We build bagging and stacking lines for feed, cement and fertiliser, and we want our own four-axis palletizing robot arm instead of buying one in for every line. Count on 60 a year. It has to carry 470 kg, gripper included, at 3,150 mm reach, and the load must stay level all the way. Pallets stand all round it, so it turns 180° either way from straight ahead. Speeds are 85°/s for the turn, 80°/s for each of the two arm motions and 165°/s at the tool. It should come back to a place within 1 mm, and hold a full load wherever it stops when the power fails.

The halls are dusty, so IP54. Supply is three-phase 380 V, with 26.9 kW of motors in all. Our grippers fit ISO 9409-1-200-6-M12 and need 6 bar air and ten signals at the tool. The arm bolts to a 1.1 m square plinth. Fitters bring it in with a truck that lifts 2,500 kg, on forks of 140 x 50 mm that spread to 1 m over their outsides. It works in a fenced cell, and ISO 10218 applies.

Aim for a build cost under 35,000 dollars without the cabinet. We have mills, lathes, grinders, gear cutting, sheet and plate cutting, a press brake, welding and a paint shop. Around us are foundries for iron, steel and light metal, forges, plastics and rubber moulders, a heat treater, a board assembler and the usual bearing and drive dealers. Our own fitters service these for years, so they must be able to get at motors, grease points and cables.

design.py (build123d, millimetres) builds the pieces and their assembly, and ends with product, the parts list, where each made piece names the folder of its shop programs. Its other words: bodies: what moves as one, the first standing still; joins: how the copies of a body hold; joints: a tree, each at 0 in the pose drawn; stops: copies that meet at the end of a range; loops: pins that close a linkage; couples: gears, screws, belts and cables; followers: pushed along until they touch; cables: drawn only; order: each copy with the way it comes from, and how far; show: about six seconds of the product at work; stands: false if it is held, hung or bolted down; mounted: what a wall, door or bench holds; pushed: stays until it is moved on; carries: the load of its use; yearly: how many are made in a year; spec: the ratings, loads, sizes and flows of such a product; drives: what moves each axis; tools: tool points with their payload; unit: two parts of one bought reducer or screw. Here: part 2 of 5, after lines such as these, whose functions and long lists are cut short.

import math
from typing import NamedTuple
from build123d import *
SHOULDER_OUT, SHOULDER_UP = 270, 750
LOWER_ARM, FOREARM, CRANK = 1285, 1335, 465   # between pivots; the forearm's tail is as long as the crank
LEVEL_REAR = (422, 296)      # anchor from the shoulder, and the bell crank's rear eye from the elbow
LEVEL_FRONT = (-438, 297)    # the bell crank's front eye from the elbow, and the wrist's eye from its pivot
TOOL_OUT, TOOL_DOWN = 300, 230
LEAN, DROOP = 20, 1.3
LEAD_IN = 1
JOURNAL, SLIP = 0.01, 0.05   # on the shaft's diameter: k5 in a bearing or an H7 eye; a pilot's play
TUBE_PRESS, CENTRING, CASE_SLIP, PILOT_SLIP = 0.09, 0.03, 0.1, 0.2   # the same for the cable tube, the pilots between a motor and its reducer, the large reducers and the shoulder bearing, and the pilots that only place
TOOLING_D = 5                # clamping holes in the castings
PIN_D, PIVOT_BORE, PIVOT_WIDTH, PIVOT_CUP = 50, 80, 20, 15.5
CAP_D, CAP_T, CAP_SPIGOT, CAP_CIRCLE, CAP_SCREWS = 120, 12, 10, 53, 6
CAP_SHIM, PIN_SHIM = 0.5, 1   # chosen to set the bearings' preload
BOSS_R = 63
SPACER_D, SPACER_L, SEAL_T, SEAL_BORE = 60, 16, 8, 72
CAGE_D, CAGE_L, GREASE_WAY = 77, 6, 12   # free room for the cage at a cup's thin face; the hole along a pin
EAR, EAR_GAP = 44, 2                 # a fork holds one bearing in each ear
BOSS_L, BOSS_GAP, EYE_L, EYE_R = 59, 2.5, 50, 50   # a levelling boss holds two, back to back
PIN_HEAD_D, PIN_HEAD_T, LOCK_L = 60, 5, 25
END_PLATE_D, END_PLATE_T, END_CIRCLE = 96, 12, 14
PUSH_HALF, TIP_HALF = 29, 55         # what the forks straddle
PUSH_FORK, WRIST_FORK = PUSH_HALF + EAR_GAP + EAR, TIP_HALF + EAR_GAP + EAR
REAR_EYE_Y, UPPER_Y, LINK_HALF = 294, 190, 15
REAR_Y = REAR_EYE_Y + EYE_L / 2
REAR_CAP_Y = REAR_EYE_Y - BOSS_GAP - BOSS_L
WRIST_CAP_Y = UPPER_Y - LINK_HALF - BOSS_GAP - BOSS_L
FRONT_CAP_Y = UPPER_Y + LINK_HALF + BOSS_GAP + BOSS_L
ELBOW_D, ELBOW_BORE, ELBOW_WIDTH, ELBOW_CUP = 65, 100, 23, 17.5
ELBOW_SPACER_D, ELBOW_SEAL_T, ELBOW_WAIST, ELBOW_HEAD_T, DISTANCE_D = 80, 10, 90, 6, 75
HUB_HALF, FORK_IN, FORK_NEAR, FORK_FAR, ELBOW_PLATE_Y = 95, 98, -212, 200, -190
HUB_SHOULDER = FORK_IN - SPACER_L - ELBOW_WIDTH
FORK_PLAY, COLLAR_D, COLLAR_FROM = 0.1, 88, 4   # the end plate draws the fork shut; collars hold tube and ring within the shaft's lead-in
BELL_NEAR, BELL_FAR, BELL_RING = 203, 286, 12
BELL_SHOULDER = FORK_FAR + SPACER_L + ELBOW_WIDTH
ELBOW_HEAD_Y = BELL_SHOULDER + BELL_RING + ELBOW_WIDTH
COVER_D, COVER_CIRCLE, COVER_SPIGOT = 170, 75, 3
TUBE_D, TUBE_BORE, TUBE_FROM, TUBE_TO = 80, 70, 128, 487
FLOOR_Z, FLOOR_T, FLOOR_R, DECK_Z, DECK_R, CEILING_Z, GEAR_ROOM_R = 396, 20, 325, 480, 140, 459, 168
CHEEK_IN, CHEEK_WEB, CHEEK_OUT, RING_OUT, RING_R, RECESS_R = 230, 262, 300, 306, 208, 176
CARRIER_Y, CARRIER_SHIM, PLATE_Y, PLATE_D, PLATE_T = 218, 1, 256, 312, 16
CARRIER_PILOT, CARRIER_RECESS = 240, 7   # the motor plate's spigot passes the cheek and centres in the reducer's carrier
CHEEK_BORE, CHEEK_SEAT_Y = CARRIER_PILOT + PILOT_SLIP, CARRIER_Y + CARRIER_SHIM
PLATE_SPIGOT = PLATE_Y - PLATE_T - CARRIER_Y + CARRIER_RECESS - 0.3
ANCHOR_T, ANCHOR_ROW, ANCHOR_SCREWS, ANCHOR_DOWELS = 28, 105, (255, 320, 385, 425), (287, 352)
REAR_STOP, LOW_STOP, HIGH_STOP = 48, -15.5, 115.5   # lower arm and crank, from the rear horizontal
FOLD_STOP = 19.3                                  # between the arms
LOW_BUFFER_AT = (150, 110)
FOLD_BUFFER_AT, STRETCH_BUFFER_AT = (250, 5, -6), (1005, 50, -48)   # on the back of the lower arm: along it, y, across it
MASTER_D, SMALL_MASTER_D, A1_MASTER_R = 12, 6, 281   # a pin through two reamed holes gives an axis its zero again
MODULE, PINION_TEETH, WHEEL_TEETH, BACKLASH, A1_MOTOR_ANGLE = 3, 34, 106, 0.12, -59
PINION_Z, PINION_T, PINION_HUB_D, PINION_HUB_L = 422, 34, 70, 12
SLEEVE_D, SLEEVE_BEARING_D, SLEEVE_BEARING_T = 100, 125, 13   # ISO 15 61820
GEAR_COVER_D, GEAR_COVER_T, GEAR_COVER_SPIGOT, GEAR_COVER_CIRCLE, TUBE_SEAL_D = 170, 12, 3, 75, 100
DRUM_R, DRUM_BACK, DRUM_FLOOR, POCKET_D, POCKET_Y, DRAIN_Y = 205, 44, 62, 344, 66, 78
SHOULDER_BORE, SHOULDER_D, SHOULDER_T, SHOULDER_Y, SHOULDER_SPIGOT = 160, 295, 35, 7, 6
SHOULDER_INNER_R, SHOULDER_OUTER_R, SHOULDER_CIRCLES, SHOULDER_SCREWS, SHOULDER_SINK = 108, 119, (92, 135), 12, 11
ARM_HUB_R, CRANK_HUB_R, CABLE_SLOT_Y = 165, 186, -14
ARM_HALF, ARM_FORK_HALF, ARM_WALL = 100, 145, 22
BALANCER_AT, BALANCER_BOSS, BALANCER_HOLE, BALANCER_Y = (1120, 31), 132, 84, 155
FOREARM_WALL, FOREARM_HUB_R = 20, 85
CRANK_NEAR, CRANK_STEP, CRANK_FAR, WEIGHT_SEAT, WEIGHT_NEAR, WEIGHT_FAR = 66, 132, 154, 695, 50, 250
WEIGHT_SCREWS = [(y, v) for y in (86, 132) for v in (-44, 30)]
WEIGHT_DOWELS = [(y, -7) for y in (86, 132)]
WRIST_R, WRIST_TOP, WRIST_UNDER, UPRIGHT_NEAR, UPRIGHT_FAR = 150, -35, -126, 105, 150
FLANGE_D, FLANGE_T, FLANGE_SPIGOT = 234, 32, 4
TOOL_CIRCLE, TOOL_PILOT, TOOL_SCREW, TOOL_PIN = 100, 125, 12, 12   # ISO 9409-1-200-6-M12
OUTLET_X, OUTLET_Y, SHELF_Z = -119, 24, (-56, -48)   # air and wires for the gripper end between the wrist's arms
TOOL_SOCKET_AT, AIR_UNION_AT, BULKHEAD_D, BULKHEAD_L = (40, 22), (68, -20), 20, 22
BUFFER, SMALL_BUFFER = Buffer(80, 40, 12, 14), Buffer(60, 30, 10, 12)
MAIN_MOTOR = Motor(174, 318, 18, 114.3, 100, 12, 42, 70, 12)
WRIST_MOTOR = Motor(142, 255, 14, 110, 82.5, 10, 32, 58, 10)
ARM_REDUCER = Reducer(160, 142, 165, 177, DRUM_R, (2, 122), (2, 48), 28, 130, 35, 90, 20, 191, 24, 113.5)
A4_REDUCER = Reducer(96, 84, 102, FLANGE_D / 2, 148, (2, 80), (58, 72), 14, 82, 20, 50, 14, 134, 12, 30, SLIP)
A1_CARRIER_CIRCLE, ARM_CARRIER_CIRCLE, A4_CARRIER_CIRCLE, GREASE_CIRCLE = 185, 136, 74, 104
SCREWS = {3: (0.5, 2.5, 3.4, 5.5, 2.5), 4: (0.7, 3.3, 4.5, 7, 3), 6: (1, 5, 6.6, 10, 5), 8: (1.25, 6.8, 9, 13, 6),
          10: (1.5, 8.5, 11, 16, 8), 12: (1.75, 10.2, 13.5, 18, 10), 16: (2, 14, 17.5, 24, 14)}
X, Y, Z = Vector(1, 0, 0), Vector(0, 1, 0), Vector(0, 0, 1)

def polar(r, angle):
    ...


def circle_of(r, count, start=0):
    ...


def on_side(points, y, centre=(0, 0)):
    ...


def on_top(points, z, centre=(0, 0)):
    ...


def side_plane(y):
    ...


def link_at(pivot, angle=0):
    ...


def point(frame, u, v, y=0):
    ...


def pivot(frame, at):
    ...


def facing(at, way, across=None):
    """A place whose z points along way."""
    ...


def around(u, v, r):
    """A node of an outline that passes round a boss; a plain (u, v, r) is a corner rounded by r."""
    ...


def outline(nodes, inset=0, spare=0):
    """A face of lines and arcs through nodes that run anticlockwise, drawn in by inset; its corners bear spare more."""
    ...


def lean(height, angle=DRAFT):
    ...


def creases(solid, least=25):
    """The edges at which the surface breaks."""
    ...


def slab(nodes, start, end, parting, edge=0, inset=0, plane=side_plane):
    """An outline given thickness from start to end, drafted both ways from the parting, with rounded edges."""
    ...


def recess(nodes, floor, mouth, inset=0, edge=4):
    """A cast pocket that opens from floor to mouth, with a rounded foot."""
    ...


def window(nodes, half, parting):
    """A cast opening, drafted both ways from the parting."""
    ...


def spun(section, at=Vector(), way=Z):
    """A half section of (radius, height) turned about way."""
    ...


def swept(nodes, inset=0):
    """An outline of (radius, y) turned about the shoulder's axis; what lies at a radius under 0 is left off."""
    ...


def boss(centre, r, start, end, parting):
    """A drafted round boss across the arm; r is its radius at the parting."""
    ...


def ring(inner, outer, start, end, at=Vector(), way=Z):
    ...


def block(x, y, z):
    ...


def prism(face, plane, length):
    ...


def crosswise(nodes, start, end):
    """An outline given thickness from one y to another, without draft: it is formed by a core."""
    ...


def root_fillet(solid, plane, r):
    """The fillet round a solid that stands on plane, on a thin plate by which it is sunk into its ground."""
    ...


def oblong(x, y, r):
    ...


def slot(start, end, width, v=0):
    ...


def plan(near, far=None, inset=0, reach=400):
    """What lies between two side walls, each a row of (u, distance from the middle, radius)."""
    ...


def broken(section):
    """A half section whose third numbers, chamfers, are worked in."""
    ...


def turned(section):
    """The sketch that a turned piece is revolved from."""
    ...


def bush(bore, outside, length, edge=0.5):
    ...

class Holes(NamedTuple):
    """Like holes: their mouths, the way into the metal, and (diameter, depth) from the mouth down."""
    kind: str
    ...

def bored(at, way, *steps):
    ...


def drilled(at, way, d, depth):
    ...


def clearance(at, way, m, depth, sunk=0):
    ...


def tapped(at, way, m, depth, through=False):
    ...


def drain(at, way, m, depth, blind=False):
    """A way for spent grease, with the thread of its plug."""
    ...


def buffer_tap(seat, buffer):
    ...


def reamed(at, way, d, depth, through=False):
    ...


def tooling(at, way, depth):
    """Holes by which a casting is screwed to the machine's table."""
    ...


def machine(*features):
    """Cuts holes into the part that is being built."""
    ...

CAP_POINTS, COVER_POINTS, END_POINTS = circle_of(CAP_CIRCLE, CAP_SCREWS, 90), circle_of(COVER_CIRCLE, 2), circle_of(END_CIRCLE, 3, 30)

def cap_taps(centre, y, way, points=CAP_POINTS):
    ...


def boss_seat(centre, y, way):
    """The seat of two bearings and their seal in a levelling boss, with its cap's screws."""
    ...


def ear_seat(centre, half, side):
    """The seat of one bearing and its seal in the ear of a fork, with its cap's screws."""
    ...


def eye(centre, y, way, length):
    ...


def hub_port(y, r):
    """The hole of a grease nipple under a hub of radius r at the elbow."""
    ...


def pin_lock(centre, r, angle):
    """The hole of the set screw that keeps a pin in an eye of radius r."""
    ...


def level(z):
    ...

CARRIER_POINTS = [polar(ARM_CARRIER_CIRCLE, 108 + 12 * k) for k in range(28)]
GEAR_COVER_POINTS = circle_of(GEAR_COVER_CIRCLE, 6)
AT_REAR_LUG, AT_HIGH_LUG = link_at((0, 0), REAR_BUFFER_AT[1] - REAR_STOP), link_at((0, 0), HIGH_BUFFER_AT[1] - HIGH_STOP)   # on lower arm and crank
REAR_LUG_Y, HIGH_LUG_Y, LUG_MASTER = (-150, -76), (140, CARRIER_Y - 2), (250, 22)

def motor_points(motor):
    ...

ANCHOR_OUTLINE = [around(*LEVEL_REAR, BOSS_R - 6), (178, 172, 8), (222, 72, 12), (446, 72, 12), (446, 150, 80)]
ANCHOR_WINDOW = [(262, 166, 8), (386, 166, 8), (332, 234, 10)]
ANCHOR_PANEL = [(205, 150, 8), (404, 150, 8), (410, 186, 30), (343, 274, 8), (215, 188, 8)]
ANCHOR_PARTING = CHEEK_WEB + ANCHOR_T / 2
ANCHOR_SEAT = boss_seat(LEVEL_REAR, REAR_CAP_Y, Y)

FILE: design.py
ANCHOR_FOOT = oblong((224, 444), (74, 140), 11)
ANCHOR_HOLES = [clearance(on_side([(u, ANCHOR_ROW) for u in ANCHOR_SCREWS], CHEEK_WEB), Y, 16, ANCHOR_T),
                reamed(on_side([(u, ANCHOR_ROW) for u in ANCHOR_DOWELS], CHEEK_WEB), Y, 12, ANCHOR_T, True)]
ANCHOR_TOOLING = tooling(on_side([(210, 134), (430, 160), (420, 210)], CHEEK_WEB), Y, ANCHOR_T)


def anchor_casting(stock=0):
    with BuildPart() as anchor:
        add(slab(ANCHOR_OUTLINE, CHEEK_WEB + 2, CHEEK_WEB + ANCHOR_T, ANCHOR_PARTING, edge=3))
        add(recess(ANCHOR_PANEL, CHEEK_WEB + 10, CHEEK_WEB + 1), mode=Mode.SUBTRACT)
        add(window(ANCHOR_WINDOW, ANCHOR_T / 2 + 1, ANCHOR_PARTING), mode=Mode.SUBTRACT)
        add(slab(ANCHOR_FOOT, CHEEK_WEB - stock, ANCHOR_PARTING, ANCHOR_PARTING, inset=3))
        add(boss(LEVEL_REAR, BOSS_R, REAR_CAP_Y - stock, REAR_CAP_Y + BOSS_L + stock, ANCHOR_PARTING))
    return anchor.part


def make_anchor():
    with BuildPart() as anchor:
        add(anchor_casting())
        machine(*ANCHOR_SEAT, *ANCHOR_HOLES, ANCHOR_TOOLING)
    return anchor.part


# ================================================================ lower arm and crank
CASE_POINTS = circle_of(ARM_REDUCER.case_circle, ARM_REDUCER.case_screws)
CASE_SEAT_Y = CARRIER_Y - ARM_REDUCER.flange_z[1]
CASE_PILOT_L = 20
ELBOW = (LOWER_ARM, 0)
ARM_OUTLINE = [around(-23, 50, 110), (190, -3, 200), (800, -10, 1500), around(*ELBOW, 82), (1050, 148, 900), (400, 229, 2500), (125, 240, 40)]
ARM_FAR = [(-260, ARM_HALF, 20), (860, ARM_HALF, 190), (985, ARM_FORK_HALF, 190), (1420, ARM_FORK_HALF, 20)]
ARM_NEAR = [(-260, 142, 20), (150, 142, 60), (270, ARM_HALF, 300), *ARM_FAR[1:]]
ARM_WINDOWS = [(272, 376, 100), (430, 656, 96), (708, 925, 96)]   # from, to, width
ARM_FORK = [(958, 200, 10), (1100, -110, 10), (1500, -110, 10), (1500, 200, 10)]
ARM_GAP_HALF = ARM_FORK_HALF - 33
# Between and beside the windows, and on to the fork, the front wall is 55 thick for the twist of A1
ARM_FRONT_WALL = [(ARM_WINDOWS[0][0], 204, 4), (380, 172, 100), (700, 126, 400), (900, 76, 200), (1030, 44, 2), (1030, 248, 2), (ARM_WINDOWS[0][0], 248, 2)]
ARM_RELIEF, ARM_RELIEF_HALF = [(540, 212, 2), (760, 169, 1500), (1000, 108, 2), (1000, 230, 2), (540, 230, 2)], 76   # lets the forearm fold past its stop
CABLE_WAY, CABLE_V, ARM_BUSH_U, ARM_BULKHEAD_T = 76, 86, 246, 30
ARM_OUTLET = (760, 58)   # the wrist's lines leave through the far wall
CABLE_Y = (CABLE_SLOT_Y - DRUM_BACK) / 2
HUB_RIM_Y = SHOULDER_Y + SHOULDER_SPIGOT
CRANK_ROOM = [(-40, HUB_RIM_Y, 2), (ARM_HUB_R + 6, HUB_RIM_Y, 20), (250, 56, 50), (268, 130, 2), (-40, 130, 2)]   # the neck runs out into the hub without a notch
CABLE_SLOT = [(*polar(260, 122), 4), (-330, 0, 4), (-150, -330, 4), (*polar(260, -75), 4), (22, -26, 50), (225, CABLE_V - 40, 4), (225, CABLE_V + 40, 4), (-14, 42, 40)]
REAR_LUG = [(180, 0, 2), (285, 0, 3), (285, 34, 10), (170, 110, 2)]
FOLD_SEAT, STRETCH_SEAT = facing(Vector(FOLD_BUFFER_AT), -Z), facing(Vector(STRETCH_BUFFER_AT), -Z)
SHOULDER_POINTS = [circle_of(r, SHOULDER_SCREWS, 15) for r in SHOULDER_CIRCLES]
SHOULDER_SEAT = [bored([Y * HUB_RIM_Y], -Y, (SHOULDER_D, SHOULDER_SPIGOT), (2 * SHOULDER_OUTER_R - 2, SHOULDER_SPIGOT + 2)), tapped(on_side(SHOULDER_POINTS[1], SHOULDER_Y), -Y, 10, 19)]


def drum(side, start, parting, stock):
    """The drum that takes a shoulder reducer's case."""
    return boss((0, 0), DRUM_R + lean(side * CASE_SEAT_Y - parting), *sorted((side * start, side * (CASE_SEAT_Y + stock))), parting)


def drum_room(side):
    r = POCKET_D / 2 - 4
    return spun([(0, DRUM_FLOOR), (r - 6, DRUM_FLOOR), (r - 2, POCKET_Y), (r, CASE_SEAT_Y + 4), (0, CASE_SEAT_Y + 4)], way=Y * side)


def drum_seat(side):
    """The pilot of the reducer's case, the pocket beyond it, and the case's screws."""
    return [bored([Y * (side * CASE_SEAT_Y)], Y * -side, (2 * ARM_REDUCER.case, CASE_PILOT_L + 2), (POCKET_D, CASE_SEAT_Y - POCKET_Y)),
            tapped(on_side(CASE_POINTS, side * CASE_SEAT_Y), Y * -side, 12, 25)]


ARM_DRAIN = drain(Vector(-DRUM_R - 2, -DRAIN_Y, 0), X, 12, DRUM_R + 3 - POCKET_D / 2)
ARM_MASTER = reamed([point(AT_REAR_LUG, *LUG_MASTER, REAR_LUG_Y[0])], Y, MASTER_D, REAR_LUG_Y[1] - REAR_LUG_Y[0], True)
ARM_NEAR_SEAT = [bored(on_side([ELBOW], FORK_NEAR), Y, (ELBOW_BORE, ELBOW_PLATE_Y - FORK_NEAR), (ELBOW_D, -FORK_IN - FORK_NEAR)),
                 cap_taps(ELBOW, FORK_NEAR, Y, [polar(COVER_CIRCLE, LEAN - 90 + a) for a in (0, 180)])]
ARM_FAR_SEAT = bored(on_side([ELBOW], FORK_FAR), -Y, (ELBOW_D, FORK_FAR - FORK_IN))
ARM_CLAMP_TAPS = [(465, 38)], [(465, 18), (480, 158), (480, 178)]   # through, blind
BALANCER_POINTS = [(BALANCER_AT[0] + u, BALANCER_AT[1] + v) for u, v in circle_of(54, 3, 100)]
ARM_TOOLING = [Holes("tapped", on_side(points, s * y), Y * -s, ((6, 16), (TOOLING_D, wall))) for s in (-1, 1) for points, y, wall in
               ((ARM_CLAMP_TAPS[0], ARM_HALF, ARM_WALL), (BALANCER_POINTS, BALANCER_Y, BALANCER_Y - ARM_GAP_HALF))]
ARM_HOLES = [tapped(on_side(ARM_CLAMP_TAPS[1], -ARM_HALF), Y, 6, 8), buffer_tap(FOLD_SEAT, SMALL_BUFFER), buffer_tap(STRETCH_SEAT, BUFFER), ARM_DRAIN, ARM_MASTER]


def beam(nodes, near, far, reach, edge, inset=0):
    """A side outline between two curved side walls, with rounded edges."""
    solid = (slab(nodes, -reach, reach, 0, inset=inset) & plan(near, far, inset)).solid()
    return solid.fillet(edge, creases(solid))


def lower_arm_casting(stock=0):
    with BuildPart() as arm:
        add(beam(ARM_OUTLINE, ARM_NEAR, ARM_FAR, 160, 12))
        add([drum(-1, DRUM_BACK, 0, stock), ring(0, ARM_HUB_R, -DRUM_BACK - 1, HUB_RIM_Y + stock, way=Y), AT_REAR_LUG * crosswise(REAR_LUG, *REAR_LUG_Y)])
        add([seat * spun([(0, -20), (buffer.d / 2 + 4, -20), (buffer.d / 2 + 1, 0), (0, 0)]) for seat, buffer in ((FOLD_SEAT, SMALL_BUFFER), (STRETCH_SEAT, BUFFER))])
        add(boss(ELBOW, 90, FORK_NEAR - stock, FORK_FAR + stock, 0))
        add(boss(BALANCER_AT, BALANCER_BOSS / 2 + 3, -BALANCER_Y, BALANCER_Y, 0))
        add(drum_room(-1), mode=Mode.SUBTRACT)
        add([boss(BALANCER_AT, BALANCER_HOLE / 2, *sorted((s * (ARM_GAP_HALF - 2), s * (BALANCER_Y + 1))), s * (BALANCER_Y + 1)) for s in (-1, 1)], mode=Mode.SUBTRACT)
    return arm.part


def lower_arm_rooms(stock=0):
    """The hollow with its windows, the cables' slot through the hub and their outlet, the gap of the fork, and the room for the crank's hub."""
    with BuildPart() as rooms:
        add(beam(ARM_OUTLINE, ARM_NEAR, ARM_FAR, 160, 8, ARM_WALL))
        add([swept(CRANK_ROOM, -ARM_WALL), ring(0, DRUM_R - 8, -160, 160, way=Y), prism(outline(ARM_FORK, -ARM_WALL), side_plane(160), 320),
             block((ARM_BUSH_U - ARM_BULKHEAD_T / 2, ARM_BUSH_U + ARM_BULKHEAD_T / 2), (-160, 160), (-50, 260)),
             crosswise(ARM_FRONT_WALL, -160, 160)], mode=Mode.SUBTRACT)
        add([prism(outline(slot(*w)), level(50), 235) for w in ARM_WINDOWS])
        add([ring(0, CABLE_WAY / 2, 0, ARM_HALF + 1, *on_side([ARM_OUTLET], 0), Y), ring(0, CABLE_WAY / 2, ARM_BUSH_U - 30, ARM_BUSH_U + 30, Vector(0, CABLE_Y, CABLE_V), X)])
        add(crosswise(CABLE_SLOT, -DRUM_BACK, CABLE_SLOT_Y))
        face = FORK_IN + FORK_PLAY / 2   # the pads' cones lead the forearm's spacers in
        pad = [(0, face - stock), (48 - 0.6 * stock, face - stock), (63, ARM_GAP_HALF + 5), (0, ARM_GAP_HALF + 5)]
        add(crosswise(ARM_FORK, -ARM_GAP_HALF, ARM_GAP_HALF).cut(*(spun(pad, X * LOWER_ARM, Y * s) for s in (-1, 1))))
        add([swept(CRANK_ROOM) - ring(0, ARM_HUB_R - 5, 0, HUB_RIM_Y + stock, way=Y), crosswise(ARM_RELIEF, -ARM_RELIEF_HALF, ARM_RELIEF_HALF)])
        add(spun([(0, CABLE_SLOT_Y - 1), (50, CABLE_SLOT_Y - 1), (50, SHOULDER_Y - 3), (SHOULDER_OUTER_R - 5, SHOULDER_Y - 3), (SHOULDER_OUTER_R - 5, SHOULDER_Y + 3),
                  (SHOULDER_D / 2 - 4, SHOULDER_Y + 3), (SHOULDER_D / 2 - 4, HUB_RIM_Y + 5), (0, HUB_RIM_Y + 5)], way=Y))
    return rooms.part


def make_lower_arm():
    with BuildPart() as arm:
        add(lower_arm_casting())
        add(lower_arm_rooms(), mode=Mode.SUBTRACT)
        machine(*drum_seat(-1), *SHOULDER_SEAT, *ARM_NEAR_SEAT, ARM_FAR_SEAT, *ARM_HOLES, *ARM_TOOLING)
    return arm.part


CRANK_PIN = (CRANK, 0)
CRANK_OUTLINE = [around(0, 0, 176), (400, -82, 300), (WEIGHT_SEAT + 30, -68, 4), (WEIGHT_SEAT + 30, 55, 4), (560, 55, 200), (CRANK, 76, 200), (212, 50, 80)]
CRANK_EAR = [around(*CRANK_PIN, BOSS_R - 3), (400, 80, 60), (226, 34, 10), (226, -62, 20)]
CRANK_EAR_PANEL = [(272, -40, 8), (385, -40, 8), (385, 54, 8), (272, 26, 8)]
FOLD_LAND = [pivot(link_at((0, 0), FOLD_STOP), (FOLD_BUFFER_AT[0] + u, FOLD_BUFFER_AT[2] - SMALL_BUFFER.high)) for u in (36, -32)]
CRANK_BRIDGE = [(218, -56, 12), (280, -56, 16), (*FOLD_LAND[0], 4), (*FOLD_LAND[1], 2)]   # its top meets the buffer on the lower arm
BRIDGE_FILLET = 20   # the push link's pull bends the bridge at its root
CRANK_PANELS = [[(140, -126, 14), (372, -58, 14), (372, 44, 14), (140, 22, 14)], [(556, -54, 14), (640, -50, 14), (640, 34, 14), (556, 38, 14)]]
HIGH_LUG = [(170, 0, 2), (160, -104, 2), (296, -34, 10), (296, 0, 3)]
LOW_U, LOW_V = LOW_BUFFER_AT[0] + SHOULDER_OUT, DECK_Z + BUFFER.high - SHOULDER_UP
LOW_PAD = [(LOW_U - 44, LOW_V, 6), (LOW_U + 44, LOW_V, 6), (LOW_U + 70, LOW_V + 36, 2), (LOW_U - 70, LOW_V + 40, 2)]
CRANK_LAND_Y = SHOULDER_Y + SHOULDER_T
CAP_WELL = 132
CRANK_SEATS = [ear_seat(CRANK_PIN, PUSH_FORK, s) for s in (-1, 1)]
CRANK_HOLES = [tapped([Vector(WEIGHT_SEAT, y, v) for y, v in WEIGHT_SCREWS], -X, 16, 30), reamed([Vector(WEIGHT_SEAT, y, v) for y, v in WEIGHT_DOWELS], -X, 12, 20)]
CRANK_DRAIN = drain(Vector(0, DRAIN_Y, 1 - CRANK_HUB_R), Z, 12, CRANK_HUB_R - POCKET_D / 2)._replace(steps=((12, CRANK_HUB_R - POCKET_D / 2),))
CRANK_MASTER = reamed([point(AT_HIGH_LUG, LUG_MASTER[0], -LUG_MASTER[1], HIGH_LUG_Y[1])], -Y, MASTER_D, HIGH_LUG_Y[1] - HIGH_LUG_Y[0], True)
CRANK_SHOULDER_HOLES = clearance(on_side(SHOULDER_POINTS[0], DRUM_FLOOR), -Y, 10, DRUM_FLOOR - CRANK_LAND_Y, SHOULDER_SINK)
CRANK_TOOLING = tooling(on_side([(600, -28), (600, 14), (228, -80)], CRANK_NEAR), Y, 24)


def crank_casting(stock=0):
    with BuildPart() as crank:
        add(slab(CRANK_OUTLINE, CRANK_NEAR, CRANK_FAR, CRANK_STEP, edge=6))
        add(block((WEIGHT_SEAT + stock, 900), (0, 300), (-200, 200)), mode=Mode.SUBTRACT)
        add([recess(p, CRANK_NEAR + 24, CRANK_FAR + 1) for p in CRANK_PANELS], mode=Mode.SUBTRACT)
        hub = boss((0, 0), CRANK_HUB_R, CRANK_LAND_Y + 4, CRANK_STEP, CRANK_STEP)
        add(hub.fillet(10, hub.edges().filter_by(GeomType.CIRCLE).sort_by(Axis.Y)[:1]))
        spigot, end = (SHOULDER_BORE - SLIP) / 2 + stock, CRANK_LAND_Y - SHOULDER_SPIGOT
        add(spun(broken([(0, end), (spigot, end, LEAD_IN), (spigot, CRANK_LAND_Y - stock), (SHOULDER_INNER_R, CRANK_LAND_Y - stock), (SHOULDER_INNER_R, DRUM_FLOOR), (0, DRUM_FLOOR)]), way=Y))
        add(drum(1, CRANK_STEP, CRANK_STEP, stock))
        add(AT_HIGH_LUG * crosswise(HIGH_LUG, *HIGH_LUG_Y) - ring(0, DRUM_R + 5, CASE_SEAT_Y, CARRIER_Y, way=Y))
        add(link_at((0, 0), -LOW_STOP) * crosswise(LOW_PAD, CRANK_NEAR + 3, CRANK_FAR - 3))
        add(boss(CRANK_PIN, CAP_WELL / 2 + 15, CRANK_NEAR - 2, CRANK_FAR + 2, CRANK_STEP))
        bridge = crosswise(CRANK_BRIDGE, -PUSH_FORK + 20, CRANK_NEAR + 8)
        add([bridge, root_fillet(bridge, side_plane(CRANK_NEAR), BRIDGE_FILLET) & prism(outline(CRANK_OUTLINE, 8), side_plane(CRANK_FAR), CRANK_FAR)])
        gap = PUSH_FORK - EAR
        add(slab(CRANK_EAR, -PUSH_FORK + 6, -gap, -gap, edge=4))
        add(recess(CRANK_EAR_PANEL, -PUSH_FORK + 18, -PUSH_FORK + 5), mode=Mode.SUBTRACT)
        add([boss(CRANK_PIN, BOSS_R, -PUSH_FORK - stock, -gap, -gap), boss(CRANK_PIN, BOSS_R + 1, gap, PUSH_FORK, PUSH_FORK)])
        add([drum_room(1), boss(CRANK_PIN, CAP_WELL / 2 + 1, PUSH_FORK + stock, CRANK_FAR + 3, CRANK_FAR + 3)], mode=Mode.SUBTRACT)
    return crank.part


def make_crank():
    with BuildPart() as crank:
        add(crank_casting())
        machine(*drum_seat(1), CRANK_SHOULDER_HOLES, CRANK_DRAIN, CRANK_MASTER, *CRANK_SEATS[0], *CRANK_SEATS[1], *CRANK_HOLES, CRANK_TOOLING)
    return crank.part


SHIM_D = (CHEEK_BORE + 0.8, 2 * ARM_REDUCER.carrier)


def make_carrier_shim():
    """Chosen so that the two carriers lie against the cheeks without springing them"""
    with BuildPart() as shim:
        with BuildSketch():
            Circle(SHIM_D[1] / 2)
            Circle(SHIM_D[0] / 2, mode=Mode.SUBTRACT)
            with Locations(*CARRIER_POINTS):
                Circle(SCREWS[16][2] / 2, mode=Mode.SUBTRACT)
        extrude(amount=CARRIER_SHIM)
    return shim.part


WEIGHT_OUTLINE = [(WEIGHT_SEAT - 3, 59, 8), (WEIGHT_SEAT - 3, -76, 100), (676, -160, 400), (704, -316, 70), (838, -320, 80), (908, -150, 300), (926, 54, 100)]
WEIGHT_EDGE = 2   # fettled after flame cutting
WEIGHT_GRIP, WEIGHT_LAND = 135, (-76, 64)   # under the screws' heads; the milled seat
WEIGHT_HOLES = [clearance([Vector(WEIGHT_SEAT + 235, y, v) for y, v in WEIGHT_SCREWS], -X, 16, 235, 235 - WEIGHT_GRIP),
                reamed([Vector(WEIGHT_SEAT, y, v) for y, v in WEIGHT_DOWELS], X, 12, 22)]


def make_counterweight():
    with BuildPart() as weight:
        add(prism(outline(WEIGHT_OUTLINE), side_plane(WEIGHT_FAR), WEIGHT_FAR - WEIGHT_NEAR))
        fillet(creases(weight.part), WEIGHT_EDGE)
        add(block((WEIGHT_SEAT - 40, WEIGHT_SEAT), (0, 300), WEIGHT_LAND), mode=Mode.SUBTRACT)
        machine(*WEIGHT_HOLES)
    return weight.part

# ================================================================ forearm
TIP, TAIL, TIP_R = (-FOREARM, 0), (CRANK, 0), 54
FOREARM_OUTLINE = [around(*TIP, TIP_R), (-1210, -63, 700), (-420, 26, 3000), (-100, 58, 70), around(0, 0, FOREARM_HUB_R - 4), (96, 54, 30),
                   around(*TAIL, BOSS_R - 4), (150, 262, 300), (-180, 244, 1400), (-1275, 46, 300)]
FOREARM_SIDE = [(-1420, TIP_HALF - 4, 20), (-190, 72, 300), (-30, HUB_HALF - 3, 300), (185, HUB_HALF - 3, 30), (398, PUSH_FORK - 5, 30), (560, PUSH_FORK - 5, 20)]
FOREARM_WINDOWS = [(-1150, -925, 74), (-850, -670, 66), (-530, -350, 74)]   # on top
BULKHEAD, BULKHEAD_HOLE = (-888, 45), 50   # holds the wrist's cables
FOREARM_INLET = (-310, -150, 76)   # underneath, for the core
FOREARM_ENTRY, FOREARM_ENTRY_Y = (-380, 115), 58   # the wrist's lines come in through the far wall
FOREARM_OUTLET, FOREARM_OUTLET_Y = (-1020, 28), 56   # and leave through it
CLIP_POST, TIP_POST, CLIP_POST_R = (-174, 190), (-1110, -15), 20   # on the far wall, for the clips of the elbow's loop and the wrist's
CLIP_POST_TAP, CLIP_SPACER_D, CLIP_SPACER_L = tapped(on_side([CLIP_POST, TIP_POST], HUB_HALF), -Y, 6, 20), 25, BALANCER_Y - HUB_HALF
TAIL_GAP = [(285, -90, 6), (570, -90, 6), (570, 130, 6), (398, 130, 6), (398, 70, 30), (285, 20, 30)]
HUB_SEATS = [bored([Y * (s * HUB_HALF)], Y * -s, (ELBOW_BORE, HUB_HALF - HUB_SHOULDER)) for s in (-1, 1)]
TAIL_SEATS = [ear_seat(TAIL, PUSH_FORK, s) for s in (-1, 1)]
TIP_EYE, TIP_LOCK = eye(TIP, -TIP_HALF, Y, 2 * TIP_HALF), pin_lock(TIP, TIP_R, 240)
FOREARM_PORT = hub_port(0, FOREARM_HUB_R)
FOREARM_TOOLING = [tooling(on_side([(-FOREARM + 56, 0), (-620, 70), (-40, 130), (300, 110)], s * HUB_HALF), Y * -s, 66) for s in (-1, 1)]


def window_foot(start):
    return (start + FOREARM) / 6


def forearm_casting(stock=0):
    with BuildPart() as arm:
        add(beam(FOREARM_OUTLINE, FOREARM_SIDE, None, 110, 7))
        add([boss((0, 0), FOREARM_HUB_R, -HUB_HALF - stock, HUB_HALF + stock, 0), boss(TAIL, BOSS_R + 1, -PUSH_FORK - stock, PUSH_FORK + stock, 0),
             boss(TIP, 42, -TIP_HALF - stock, TIP_HALF + stock, 0),
             *(boss(at, CLIP_POST_R, y, HUB_HALF + stock, y) for at, y in ((CLIP_POST, FOREARM_ENTRY_Y), (TIP_POST, TIP_HALF - 5)))])
    return arm.part


def forearm_rooms():
    """The hollow with its windows, the gap of the tail's fork, and the ways of the wrist's lines through the far wall."""
    with BuildPart() as rooms:
        add(beam(FOREARM_OUTLINE, FOREARM_SIDE, None, 110, 6, FOREARM_WALL))
        add([ring(0, FOREARM_HUB_R - 12, -120, 120, way=Y), ring(0, 46, -120, 120, X * -FOREARM, Y), block((370, 600), (-120, 120), (-120, 200))], mode=Mode.SUBTRACT)
        add(block((BULKHEAD[0] - 10, BULKHEAD[0] + 10), (-120, 120), (-120, 200)) - ring(0, BULKHEAD_HOLE / 2, -FOREARM, 0, Z * BULKHEAD[1], X), mode=Mode.SUBTRACT)
        for start, end, width in FOREARM_WINDOWS:
            add(prism(outline(slot(start, end, width)), level(window_foot(start)), 170))
        add(prism(outline(slot(*FOREARM_INLET)), level(-20), 130))
        add([ring(0, BULKHEAD_HOLE / 2, 0, HUB_HALF, at, Y) for at in on_side([FOREARM_ENTRY, FOREARM_OUTLET], 0)])
        add(prism(outline(TAIL_GAP), side_plane(PUSH_FORK - EAR), 2 * (PUSH_FORK - EAR)))
    return rooms.part


def make_forearm():
    with BuildPart() as arm:
        add(forearm_casting())
        add([forearm_rooms(), ring(0, ELBOW_WAIST / 2, -HUB_HALF, HUB_HALF, way=Y)], mode=Mode.SUBTRACT)
        machine(*HUB_SEATS, *TAIL_SEATS[0], *TAIL_SEATS[1], TIP_EYE, TIP_LOCK, FOREARM_PORT, CLIP_POST_TAP, *FOREARM_TOOLING)
    return arm.part


# ================================================================ push link, levelling links, bell crank
PUSH_KNEES, PUSH_RIB, PUSH_WEB = ((272, -80), (252, -210)), 36, 9
PUSH_OUTLINE = [around(0, 0, 52), (*PUSH_KNEES[1], 230), (LOWER_ARM - PUSH_KNEES[1][0], PUSH_KNEES[1][1], 230), around(LOWER_ARM, 0, 52),
                (LOWER_ARM - PUSH_KNEES[0][0], PUSH_KNEES[0][1], 170), (*PUSH_KNEES[0], 170)]
PUSH_PANEL = [(44, -69, 9), (256, -197, 217), ((LOWER_ARM - PUSH_RIB) / 2, -197, 9), ((LOWER_ARM - PUSH_RIB) / 2, -93, 9), (269, -93, 183), (86, 0, 9)]
PUSH_EYES = eye((0, 0), -PUSH_HALF, Y, 2 * PUSH_HALF)._replace(at=on_side([(0, 0), ELBOW], -PUSH_HALF))
PUSH_EYE_R = 56
PUSH_LOCKS = [pin_lock((0, 0), PUSH_EYE_R, 180), pin_lock(ELBOW, PUSH_EYE_R, 0)]
PUSH_TOOLING = tooling(on_side([(110, -50), (600, -145), (LOWER_ARM - 600, -145), (LOWER_ARM - 110, -50)], -PUSH_WEB), Y, 2 * PUSH_WEB)


def other_end(nodes, length):
    return [(length - u, *rest) for u, *rest in nodes[::-1]]


def push_link_casting(stock=0):
    with BuildPart() as link:
        add(slab(PUSH_OUTLINE, 2 - PUSH_HALF, PUSH_HALF - 2, 0, edge=4))
        add([recess(p, s * PUSH_WEB, s * PUSH_HALF) for p in (PUSH_PANEL, other_end(PUSH_PANEL, LOWER_ARM)) for s in (-1, 1)], mode=Mode.SUBTRACT)
        add([boss(at, PUSH_EYE_R, -PUSH_HALF - stock, PUSH_HALF + stock, 0) for at in ((0, 0), ELBOW)])
    return link.part


def make_push_link():
    with BuildPart() as link:
        add(push_link_casting())
        machine(PUSH_EYES, *PUSH_LOCKS, PUSH_TOOLING)
    return link.part


REAR_KNEE, REAR_OFFSET, LINK_DEPTH, LINK_RIM, LINK_WEB = 205, -54, 66, 9, 7
REAR_OUTLINE = [around(0, 0, 38), (REAR_KNEE - 4, REAR_OFFSET - LINK_DEPTH / 2, 200), (LOWER_ARM - REAR_KNEE + 4, REAR_OFFSET - LINK_DEPTH / 2, 200), around(*ELBOW, 38),
                (LOWER_ARM - REAR_KNEE - 4, REAR_OFFSET + LINK_DEPTH / 2, 160), (REAR_KNEE + 4, REAR_OFFSET + LINK_DEPTH / 2, 160)]
REAR_EYES = bored(on_side([(0, 0), ELBOW], REAR_EYE_Y), Y, (PIN_D, EYE_L))
REAR_TOOLING = tooling(on_side([(75, -20), (LOWER_ARM / 2, REAR_OFFSET), (LOWER_ARM - 75, -20)], REAR_Y - LINK_WEB), Y, 2 * LINK_WEB)


def rear_link_casting(stock=0):
    with BuildPart() as link:
        add(slab(REAR_OUTLINE, REAR_Y - LINK_HALF, REAR_Y + LINK_HALF, REAR_Y, edge=3))
        add([recess(REAR_OUTLINE, REAR_Y + s * LINK_WEB, REAR_Y + s * (LINK_HALF + 1), LINK_RIM, 3) for s in (-1, 1)], mode=Mode.SUBTRACT)
        add([boss(at, EYE_R, REAR_EYE_Y - stock, REAR_EYE_Y + EYE_L + stock, REAR_Y) for at in ((0, 0), ELBOW)])
    return link.part


def make_rear_link():
    with BuildPart() as link:
        add(rear_link_casting())
        machine(REAR_EYES, REAR_TOOLING)
    return link.part


UPPER_DEPTH = 60
UPPER_OUTLINE = slot(-FOREARM - UPPER_DEPTH / 2, UPPER_DEPTH / 2, UPPER_DEPTH)
SLOT_L, SLOT_W, SLOT_PITCH = 220, 20, 372
UPPER_EYE_Y = [((0, 0), UPPER_Y + LINK_HALF - EYE_L), (TIP, UPPER_Y - LINK_HALF)]   # each eye and its near face
UPPER_EYES = [eye(at, y, Y, EYE_L) for at, y in UPPER_EYE_Y]
UPPER_TOOLING = tooling(on_side([(-75, 0), (SLOT_PITCH / 2 - FOREARM / 2, 0), (75 - FOREARM, 0)], UPPER_Y - LINK_WEB), Y, 2 * LINK_WEB)


def upper_link_casting(stock=0):
    with BuildPart() as link:
        add(slab(UPPER_OUTLINE, UPPER_Y - LINK_HALF + 1, UPPER_Y + LINK_HALF - 1, UPPER_Y, edge=3))
        add([recess(UPPER_OUTLINE, UPPER_Y + s * LINK_WEB, UPPER_Y + s * LINK_HALF, LINK_RIM, 3) for s in (-1, 1)], mode=Mode.SUBTRACT)
        with Locations(*[(-FOREARM / 2 + k * SLOT_PITCH, 0, 0) for k in (-1, 0, 1)]):
            add(window(slot(-SLOT_L / 2, SLOT_L / 2, SLOT_W), LINK_HALF, UPPER_Y), mode=Mode.SUBTRACT)
        add([boss(at, EYE_R, y - stock, y + EYE_L + stock, UPPER_Y) for at, y in UPPER_EYE_Y])
    return link.part


def make_upper_link():
    with BuildPart() as link:
        add(upper_link_casting())
        machine(*UPPER_EYES, UPPER_TOOLING)
    return link.part


BELL_PLATE, BELL_WEB, BELL_PARTING, BELL_RIM = (234, 265), 242, 258, 14
BELL_OUTLINE = [around(0, 0, 78), around(*LEVEL_REAR, BOSS_R - 6), (0, 200, 260), around(*LEVEL_FRONT, BOSS_R - 6)]
BELL_HOLES = [(-296, 226, 52), (-150, 118, 64), (284, 224, 52), (144, 118, 64)]
BELL_NEAR_SEATS = [bored([Y * BELL_NEAR], Y, (ELBOW_BORE, BELL_SHOULDER - BELL_NEAR), (ELBOW_WAIST, BELL_SHOULDER + BELL_RING - BELL_NEAR)), *boss_seat(LEVEL_REAR, REAR_CAP_Y, Y)]
BELL_FAR_SEATS = [bored([Y * BELL_FAR], -Y, (ELBOW_BORE, BELL_FAR - BELL_SHOULDER - BELL_RING)), cap_taps((0, 0), BELL_FAR, -Y, COVER_POINTS), *boss_seat(LEVEL_FRONT, FRONT_CAP_Y, -Y)]
BELL_PORT = hub_port(ELBOW_HEAD_Y + 4, COVER_D / 2 + 1.5)   # under the cover, so that grease passes both bearings to the seal
BELL_TOOLING = tooling(on_side([(-225, 170), (0, 130), (215, 170)], BELL_WEB), Y, BELL_PLATE[1] - BELL_WEB)


def bell_crank_casting(stock=0):
    with BuildPart() as bell:
        add(slab(BELL_OUTLINE, *BELL_PLATE, BELL_PARTING, edge=4))
        add(recess(BELL_OUTLINE, BELL_WEB, BELL_PLATE[0] - 1, BELL_RIM), mode=Mode.SUBTRACT)
        for u, v, d in BELL_HOLES:
            add(spun([(0, BELL_WEB - 1), (d / 2 + 0.5, BELL_WEB - 1), (d / 2, BELL_PARTING), (d / 2 + 0.5, BELL_PLATE[1] + 1), (0, BELL_PLATE[1] + 1)], Vector(u, 0, v), Y), mode=Mode.SUBTRACT)
        add([boss((0, 0), COVER_D / 2 + 1.5, BELL_NEAR - stock, BELL_FAR + stock, BELL_PARTING),
             boss(LEVEL_REAR, BOSS_R, REAR_CAP_Y - stock, REAR_CAP_Y + BOSS_L + stock, BELL_PARTING),
             boss(LEVEL_FRONT, BOSS_R, FRONT_CAP_Y - BOSS_L, FRONT_CAP_Y + stock, BELL_PARTING)])
    return bell.part


def make_bell_crank():
    with BuildPart() as bell:
        add(bell_crank_casting())
        machine(*BELL_NEAR_SEATS, *BELL_FAR_SEATS, BELL_PORT, BELL_TOOLING)
    return bell.part


# ================================================================ wrist
A4_AT = (-TOOL_OUT, 0)
A4_FACE = FLANGE_T - TOOL_DOWN
A4_CASE_POINTS, A4_CARRIER_POINTS = circle_of(A4_REDUCER.case_circle, A4_REDUCER.case_screws), circle_of(A4_CARRIER_CIRCLE, 12, 15)
WRIST_ARM = [around(0, 0, BOSS_R - 4), (-292, -66, 8), (-292, WRIST_UNDER + 2, 4), (-150, WRIST_UNDER + 2, 60)]
WRIST_SIDE = [(-310, WRIST_R - 1, 6), (-262, WRIST_R - 5, 140), (-70, WRIST_FORK - 3, 60), (90, WRIST_FORK - 3, 6)]
UPRIGHT = [(-470, 330, 6), (-497, 290, 20), (-432, WRIST_UNDER + 2, 12), (-160, WRIST_UNDER + 2, 60), (30, -30, 10), (-4, 54, 10), (-400, 312, 6)]
UPRIGHT_PANEL = [(-486, 270, 12), (-425, WRIST_TOP, 8), (-96, WRIST_TOP, 8), (-64, 76, 12), (-400, 295, 12)]
UPRIGHT_WINDOW = [(-424, 236, 36), (-378, WRIST_TOP + 6, 8), (-110, WRIST_TOP + 6, 8), (-130, 46, 40)]
WRIST_GAP = -TOOL_OUT + WRIST_R + 4
WRIST_ROOM = [(0, WRIST_UNDER - 8), (112, WRIST_UNDER - 8), (112, -96), (122, -86), (122, -68), (112, -58), (50, -58), (50, WRIST_TOP + 8), (0, WRIST_TOP + 8)]
WRIST_DECK, WRIST_GREASE = oblong((-TOOL_OUT - 98, 98 - TOOL_OUT), (-76, 76), 10), circle_of(86, 2)
WRIST_UNDER_SEAT = [bored(on_top([A4_AT], WRIST_UNDER), Z, (2 * A4_REDUCER.case, 10)), tapped(on_top(A4_CASE_POINTS, WRIST_UNDER, A4_AT), Z, 10, 25)]
WRIST_TOP_SEAT = [bored(on_top([A4_AT], WRIST_TOP), -Z, (WRIST_MOTOR.spigot, 23)), tapped(on_top(motor_points(WRIST_MOTOR), WRIST_TOP, A4_AT), -Z, 10, 23, True)]
WRIST_SEATS = [ear_seat((0, 0), WRIST_FORK, s) for s in (-1, 1)]
WRIST_EYE_SEAT = boss_seat(LEVEL_FRONT, WRIST_CAP_Y, Y)
WRIST_PORTS = Holes("tapped", on_top(WRIST_GREASE, WRIST_TOP, A4_AT), -Z, ((8, 14), (SCREWS[8][1], 23)))
CLIP_PAD, CLIP_PAD_R = (-245, -70), 14   # on the far face, for the clip of the wrist's loop
WRIST_HOLES = [tapped(on_side([CLIP_PAD], BALANCER_Y), -Y, 6, 16), drilled(on_top([(OUTLET_X, s * OUTLET_Y) for s in (-1, 1)], SHELF_Z[1]), -Z, BULKHEAD_D + 0.5, SHELF_Z[1] - SHELF_Z[0]),
               reamed([Vector(-TOOL_OUT, UPRIGHT_FAR, -75)], -Y, SMALL_MASTER_D, 10)]   # a gauge with two pins joins it to the tool flange at A4's zero
WRIST_POCKETS = [([(-190, -112, 4), (-108, -90, 4), (-108, -72, 4), (-164, -72, 4)], -40), ([(-164, 72, 4), (-84, 72, 6), (-84, 134, 6), (-228, 134, 3)], -50),
                 ([(-420, 96, 3), (-372, 136, 3), (-420, 136, 4)], -54)]   # under the arms: outline and ceiling
WRIST_RELIEF = [(-135, -34, 10), (-74, -34, 10), (-74, 15, 10), (-135, -11, 10)]   # inside the arms
WRIST_TOOLING = tooling(on_top([(x, y) for x in (-158, -128) for y in (-82, 82)], -50), Z, 62)
WRIST_UPRIGHT_TOOLING = tooling(on_side([(-440, 120), (-330, 230), (-160, 118)], UPRIGHT_NEAR), Y, UPRIGHT_FAR - UPRIGHT_NEAR)


def wrist_casting(stock=0):
    with BuildPart() as wrist:
        arms = (prism(outline(WRIST_ARM), side_plane(170), 340) & plan(WRIST_SIDE)).solid()
        add(arms.fillet(3, creases(arms)))
        add(prism(outline(oblong((WRIST_GAP, 120), (EAR - WRIST_FORK, WRIST_FORK - EAR), 16)), level(-200), 400), mode=Mode.SUBTRACT)
        add(block((-TOOL_OUT, WRIST_GAP + 20), (EAR - WRIST_FORK, WRIST_FORK - EAR), (WRIST_TOP - 4, 100)), mode=Mode.SUBTRACT)
        add(block((WRIST_GAP - 5, OUTLET_X + 24), (EAR - WRIST_FORK - 2, WRIST_FORK - EAR + 2), SHELF_Z))
        add(slab(UPRIGHT, UPRIGHT_NEAR, UPRIGHT_FAR, UPRIGHT_NEAR, edge=4))
        add(boss((0, 0), CAP_WELL / 2 + 10, UPRIGHT_NEAR - 12, UPRIGHT_FAR + 2, UPRIGHT_NEAR) & block((-100, 100), (0, 200), (10 - BOSS_R, 100)))
        add(recess(UPRIGHT_PANEL, UPRIGHT_NEAR + 24, UPRIGHT_NEAR - 1), mode=Mode.SUBTRACT)
        add(slab(UPRIGHT_WINDOW, UPRIGHT_NEAR + 20, UPRIGHT_FAR + 1, UPRIGHT_FAR + 1), mode=Mode.SUBTRACT)
        add(prism(outline([(-170, WRIST_UNDER + 8, 10), around(0, 0, BOSS_R - 8), (-170, -52, 10)]), side_plane(UPRIGHT_NEAR + 6), 24))
        body = ring(0, WRIST_R, WRIST_UNDER - stock, WRIST_TOP - 2, Vector(*A4_AT))
        add(body.fillet(14, body.edges().filter_by(GeomType.CIRCLE).sort_by(Axis.Z)[-1:]))
        add(prism(outline(oblong((-430, -200), (30, UPRIGHT_NEAR + 14), 6)), level(WRIST_UNDER + 4), WRIST_TOP - WRIST_UNDER - 8))
        add(prism(outline(WRIST_DECK, 2), level(WRIST_TOP - 10), 10 + stock))
        add(prism(outline(WRIST_DECK), level(WRIST_TOP + stock), 40), mode=Mode.SUBTRACT)
        add([boss((0, 0), BOSS_R - 1, *sorted((s * (WRIST_FORK - EAR), s * (WRIST_FORK + stock))), s * (WRIST_FORK - EAR)) for s in (-1, 1)])
        add(boss((0, 0), CAP_WELL / 2, WRIST_FORK + stock, UPRIGHT_FAR + 3, UPRIGHT_FAR + 3), mode=Mode.SUBTRACT)
        add(block((-520, -370), (UPRIGHT_NEAR - 2, WRIST_CAP_Y), (225, 370)) & boss(LEVEL_FRONT, BOSS_R + 8, 90, 130, 90), mode=Mode.SUBTRACT)
        add(boss(LEVEL_FRONT, BOSS_R - 1, WRIST_CAP_Y - stock, WRIST_CAP_Y + BOSS_L + stock, UPRIGHT_NEAR))
        add(boss(CLIP_PAD, CLIP_PAD_R, UPRIGHT_FAR - 2, BALANCER_Y, UPRIGHT_FAR - 2))
        add(block((-520, 0), (0, 200), (LEVEL_FRONT[1] + CAP_D / 2, 400)), mode=Mode.SUBTRACT)   # a land to stand on
        add([slab(nodes, WRIST_UNDER - 1, top, WRIST_UNDER - 1, plane=level) for nodes, top in WRIST_POCKETS], mode=Mode.SUBTRACT)
        add([recess(WRIST_RELIEF, s * (WRIST_FORK - EAR + 12), s * (WRIST_FORK - EAR - 1)) for s in (-1, 1)], mode=Mode.SUBTRACT)
    return wrist.part


def wrist_room():
    return spun(WRIST_ROOM, Vector(*A4_AT))


def make_wrist_housing():
    with BuildPart() as wrist:
        add(wrist_casting())
        add(wrist_room(), mode=Mode.SUBTRACT)
        machine(*WRIST_UNDER_SEAT, *WRIST_TOP_SEAT, *WRIST_SEATS[0], *WRIST_SEATS[1], *WRIST_EYE_SEAT, WRIST_PORTS, *WRIST_HOLES, WRIST_TOOLING, WRIST_UPRIGHT_TOOLING)
    return wrist.part


# ================================================================ turned pieces, each a half section of (radius, height, chamfer)
CAP_SECTION = [(0, 2), (36.5, 2), (36.5, CAP_SHIM - CAP_SPIGOT, 0.4), ((PIVOT_BORE - SLIP) / 2, CAP_SHIM - CAP_SPIGOT, 0.8), ((PIVOT_BORE - SLIP) / 2, 0),
               (CAP_D / 2, 0, 0.4), (CAP_D / 2, CAP_T, 1), (0, CAP_T)]
BOSS_CAP_SECTION = [(0, 2), (36.5, 2), (36.5, CAGE_L - CAP_SPIGOT + 2), (CAGE_D / 2, CAGE_L - CAP_SPIGOT), (CAGE_D / 2, -CAP_SPIGOT), ((PIVOT_BORE - SLIP) / 2, -CAP_SPIGOT, 0.4), *CAP_SECTION[4:]]
CAP_PORT = tapped([Z * CAP_T], -Z, 8, CAP_T - 2, True)   # takes a grease nipple, or the screw that draws the cap; on the far side
CAP_SINK = 7
CAP_HOLES = clearance(on_top(CAP_POINTS, CAP_T), -Z, 6, CAP_T, CAP_SINK)
COVER_SECTION = [(0, -COVER_SPIGOT), (ELBOW_BORE / 2 - SLIP, -COVER_SPIGOT, 0.8), (ELBOW_BORE / 2 - SLIP, 0), (COVER_D / 2, 0, 0.4), (COVER_D / 2, CAP_T, 1), (0, CAP_T)]
COVER_HOLES = clearance(on_top(COVER_POINTS, CAP_T), -Z, 6, CAP_T, CAP_SINK)
END_PLATE_SECTION = [(0, 0), (END_PLATE_D / 2, 0, 0.5), (END_PLATE_D / 2, END_PLATE_T, 1), (0, END_PLATE_T)]
END_SINK = 8
END_PLATE_HOLES = [clearance(on_top(END_POINTS, END_PLATE_T), -Z, 8, END_PLATE_T, END_SINK), tapped([Z * END_PLATE_T], -Z, 8, END_PLATE_T, True)]
LINK_PIN_L = 2 * PIVOT_WIDTH + SPACER_L + EYE_L - PIN_SHIM
ELBOW_SHAFT_L = ELBOW_HEAD_Y - ELBOW_PLATE_Y - 1


def headed(d, length, head_d, head_t, lead=LEAD_IN):
    return [(0, 0), ((d + JOURNAL) / 2, 0, lead), ((d + JOURNAL) / 2, length), (head_d / 2, length, 0.4), (head_d / 2, length + head_t, 1), (0, length + head_t)]


def plain_pin(length):
    return [(0, 0), ((PIN_D + JOURNAL) / 2, 0, LEAD_IN), ((PIN_D + JOURNAL) / 2, length, LEAD_IN), (0, length)]


def collared(length):
    inner, outer, collar = (ELBOW_D + 0.2) / 2, DISTANCE_D / 2, COLLAR_D / 2
    return [(inner, 0, 0.5), (outer, 0, 0.5), (outer, COLLAR_FROM), (collar, COLLAR_FROM, 0.5), (collar, length - COLLAR_FROM, 0.5), (outer, length - COLLAR_FROM), (outer, length, 0.5), (inner, length, 0.5)]


def grease_way(length, d=GREASE_WAY):
    return drilled([Vector()], Z, d, length)


LINK_PIN_SECTION = headed(PIN_D, LINK_PIN_L, PIN_HEAD_D, PIN_HEAD_T)
ELBOW_SHAFT_SECTION = headed(ELBOW_D, ELBOW_SHAFT_L, ELBOW_SPACER_D - 2, ELBOW_HEAD_T, 2 * LEAD_IN)
PIN_END_TAPS = tapped(on_top(END_POINTS, 0), Z, 8, 18)
PUSH_PIN_L, WRIST_SHAFT_L = 2 * (PUSH_FORK - CAP_SPIGOT), 2 * (WRIST_FORK - CAP_SPIGOT)
PUSH_PIN_SECTION, WRIST_SHAFT_SECTION = plain_pin(PUSH_PIN_L), plain_pin(WRIST_SHAFT_L)
LINK_PIN_WAY, PUSH_PIN_WAY, WRIST_SHAFT_WAY = grease_way(LINK_PIN_L + PIN_HEAD_T, 10), grease_way(PUSH_PIN_L), grease_way(WRIST_SHAFT_L, 16)
SPACER_SECTION = bush(PIN_D + 0.1, SPACER_D, SPACER_L)
ELBOW_SPACER_SECTION = bush(ELBOW_D + 0.1, ELBOW_SPACER_D, SPACER_L)
HUB_TUBE_SECTION = collared(2 * HUB_SHOULDER)
BELL_RING_SECTION = collared(BELL_RING)
TUBE_SECTION = bush(TUBE_BORE, TUBE_D + TUBE_PRESS, TUBE_TO - TUBE_FROM, 1)
TUBE_SEAL_T = 10
COLLAR_R, COLLAR_H = 54, 26   # holds the harness on the turret
GEAR_COVER_SECTION = [(COLLAR_R, GEAR_COVER_T), (COLLAR_R, COLLAR_H, 1), (TUBE_BORE / 2, COLLAR_H, 1), (TUBE_BORE / 2, TUBE_SEAL_T - 1),
                      (TUBE_SEAL_D / 2, TUBE_SEAL_T - 1), (TUBE_SEAL_D / 2, -1, 0.5), (58, -1), (58, -GEAR_COVER_SPIGOT, 0.4),
                      (SLEEVE_BEARING_D / 2 - SLIP, -GEAR_COVER_SPIGOT, 0.5), (SLEEVE_BEARING_D / 2 - SLIP, 0), (GEAR_COVER_D / 2, 0, 0.4), (GEAR_COVER_D / 2, GEAR_COVER_T, 1)]
GEAR_COVER_HOLES = clearance(on_top(GEAR_COVER_POINTS, GEAR_COVER_T), -Z, 6, GEAR_COVER_T, CAP_SINK)
MOTOR_PLATE_SECTION = [(MAIN_MOTOR.spigot / 2, -PLATE_T - PLATE_SPIGOT), ((CARRIER_PILOT - CENTRING) / 2, -PLATE_T - PLATE_SPIGOT, 1), ((CARRIER_PILOT - CENTRING) / 2, -PLATE_T),
                       (PLATE_D / 2, -PLATE_T), (PLATE_D / 2, 0), (MAIN_MOTOR.spigot / 2, 0, LEAD_IN)]
PLATE_GREASE = circle_of(GREASE_CIRCLE, 2, 90)
MOTOR_PLATE_HOLES = [clearance(on_top(CARRIER_POINTS, 0), -Z, 16, PLATE_T), tapped(on_top(motor_points(MAIN_MOTOR), 0), -Z, 12, 20),
                     Holes("tapped", on_top(PLATE_GREASE, 0), -Z, ((8, 12), (SCREWS[8][1], PLATE_T + PLATE_SPIGOT)))]
TOOL_PILOT_L, FLANGE_SINK = 8, 12
FLANGE_SECTION = [(0, TOOL_PILOT_L), (TOOL_PILOT / 2, TOOL_PILOT_L), (TOOL_PILOT / 2, 0, LEAD_IN), (FLANGE_D / 2, 0, 1.5), (FLANGE_D / 2, FLANGE_T, 0.5),
                  (A4_REDUCER.hole - SLIP / 2, FLANGE_T), (A4_REDUCER.hole - SLIP / 2, FLANGE_T + FLANGE_SPIGOT, 0.8), (0, FLANGE_T + FLANGE_SPIGOT)]
FLANGE_DRAIN_OUT, FLANGE_DRAIN_Z = Vector(*polar(1, -60)), 20   # A4's grease leaves through the spigot
FLANGE_DRAIN = drain(FLANGE_DRAIN_OUT * (FLANGE_D / 2) + Z * FLANGE_DRAIN_Z, -FLANGE_DRAIN_OUT, 12, FLANGE_D / 2 + 2, True)
FLANGE_SCREWS = clearance(on_top(A4_CARRIER_POINTS, 0), Z, 10, FLANGE_T, FLANGE_SINK)
FLANGE_HOLES = [tapped(on_top(circle_of(TOOL_CIRCLE, 6, 30), 0), Z, TOOL_SCREW, 20), reamed(on_top([(TOOL_CIRCLE, 0)], 0), Z, TOOL_PIN, 13),
                reamed([Vector(FLANGE_D / 2, 0, 25)], -X, SMALL_MASTER_D, 10), FLANGE_DRAIN,
                Holes("drilled", [Z * (FLANGE_T + FLANGE_SPIGOT)], -Z, ((GREASE_WAY, FLANGE_T + FLANGE_SPIGOT - FLANGE_DRAIN_Z),), True)]


def lathe_piece(section, *holes):
    with BuildPart() as piece:
        revolve(turned(section), Axis.Z)
        if holes:
            machine(*holes)
    return piece.part


def make_pivot_cap():
    return lathe_piece(CAP_SECTION, CAP_HOLES)


def make_greasing_cap():
    return lathe_piece(CAP_SECTION, CAP_HOLES, CAP_PORT)


def make_boss_cap():
    return lathe_piece(BOSS_CAP_SECTION, CAP_HOLES)


def make_elbow_cover():
    return lathe_piece(COVER_SECTION, COVER_HOLES)


def make_end_plate():
    return lathe_piece(END_PLATE_SECTION, *END_PLATE_HOLES)


def make_link_pin():
    return lathe_piece(LINK_PIN_SECTION, PIN_END_TAPS, LINK_PIN_WAY)


def make_elbow_shaft():
    return lathe_piece(ELBOW_SHAFT_SECTION, PIN_END_TAPS)


def make_push_pin():
    return lathe_piece(PUSH_PIN_SECTION, PUSH_PIN_WAY)


def make_wrist_shaft():
    return lathe_piece(WRIST_SHAFT_SECTION, WRIST_SHAFT_WAY)


def make_pivot_spacer():
    return lathe_piece(SPACER_SECTION)


def make_elbow_spacer():
    return lathe_piece(ELBOW_SPACER_SECTION)


def make_hub_distance_tube():
    return lathe_piece(HUB_TUBE_SECTION)


def make_bell_distance_ring():
    return lathe_piece(BELL_RING_SECTION)


def make_cable_tube():
    return lathe_piece(TUBE_SECTION)


def make_gear_cover():
    return lathe_piece(GEAR_COVER_SECTION, GEAR_COVER_HOLES)


def make_motor_plate():
    return lathe_piece(MOTOR_PLATE_SECTION, *MOTOR_PLATE_HOLES)


def make_tool_flange():
    return lathe_piece(FLANGE_SECTION, FLANGE_SCREWS, *FLANGE_HOLES)


# ================================================================ A1 spur gears
# Their flanks bear 340 MPa at rated torque and 530 at peak, which quenched and tempered steel endures. With no gear grinder to true them after a quench,
# they are hobbed last, on the ground bore
def tip_radius(teeth):
    return MODULE * (teeth / 2 + 1)


def gear_face(teeth):
    """Involute teeth of 20 degrees, one of them on +x."""
    pitch, tip = MODULE * teeth / 2, tip_radius(teeth)
    root, base = pitch - 1.25 * MODULE, pitch * math.cos(math.radians(20))
    involute = lambda r: math.tan(math.acos(base / r)) - math.acos(base / r)
    half = lambda r: math.degrees((math.pi * MODULE / 2 - BACKLASH) / (2 * pitch) + involute(pitch) - involute(r))
    foot = max(base + 0.3, root + 0.35 * MODULE)
    flank = [(root, half(foot) + math.degrees(0.2 * MODULE / root)), *((r, half(r)) for r in (foot, (foot + tip) / 2, tip))]
    edges = []
    for k in range(teeth):
        at = 360 * k / teeth
        up, down = [polar(r, at - a) for r, a in flank], [polar(r, at + a) for r, a in flank]
        edges += [Edge.make_line(*up[:2]), Edge.make_three_point_arc(*up[1:]), Edge.make_three_point_arc(up[3], polar(tip, at), down[3]),
                  Edge.make_three_point_arc(*down[:0:-1]), Edge.make_line(down[1], down[0]), Edge.make_line(down[0], polar(root, at + 360 / teeth - flank[0][1]))]
    return Face(Wire(edges))


KEY_RISE = 3
KEYWAY_TO = MAIN_MOTOR.shaft / 2 + KEY_RISE + 0.3   # DIN 6885 12 x 8
PINION_SECTION = [(MAIN_MOTOR.shaft / 2, -PINION_HUB_L, 0.5), (PINION_HUB_D / 2, -PINION_HUB_L, 1), (PINION_HUB_D / 2, 0), (tip_radius(PINION_TEETH), 0),
                  (tip_radius(PINION_TEETH), PINION_T), (MAIN_MOTOR.shaft / 2, PINION_T, LEAD_IN)]
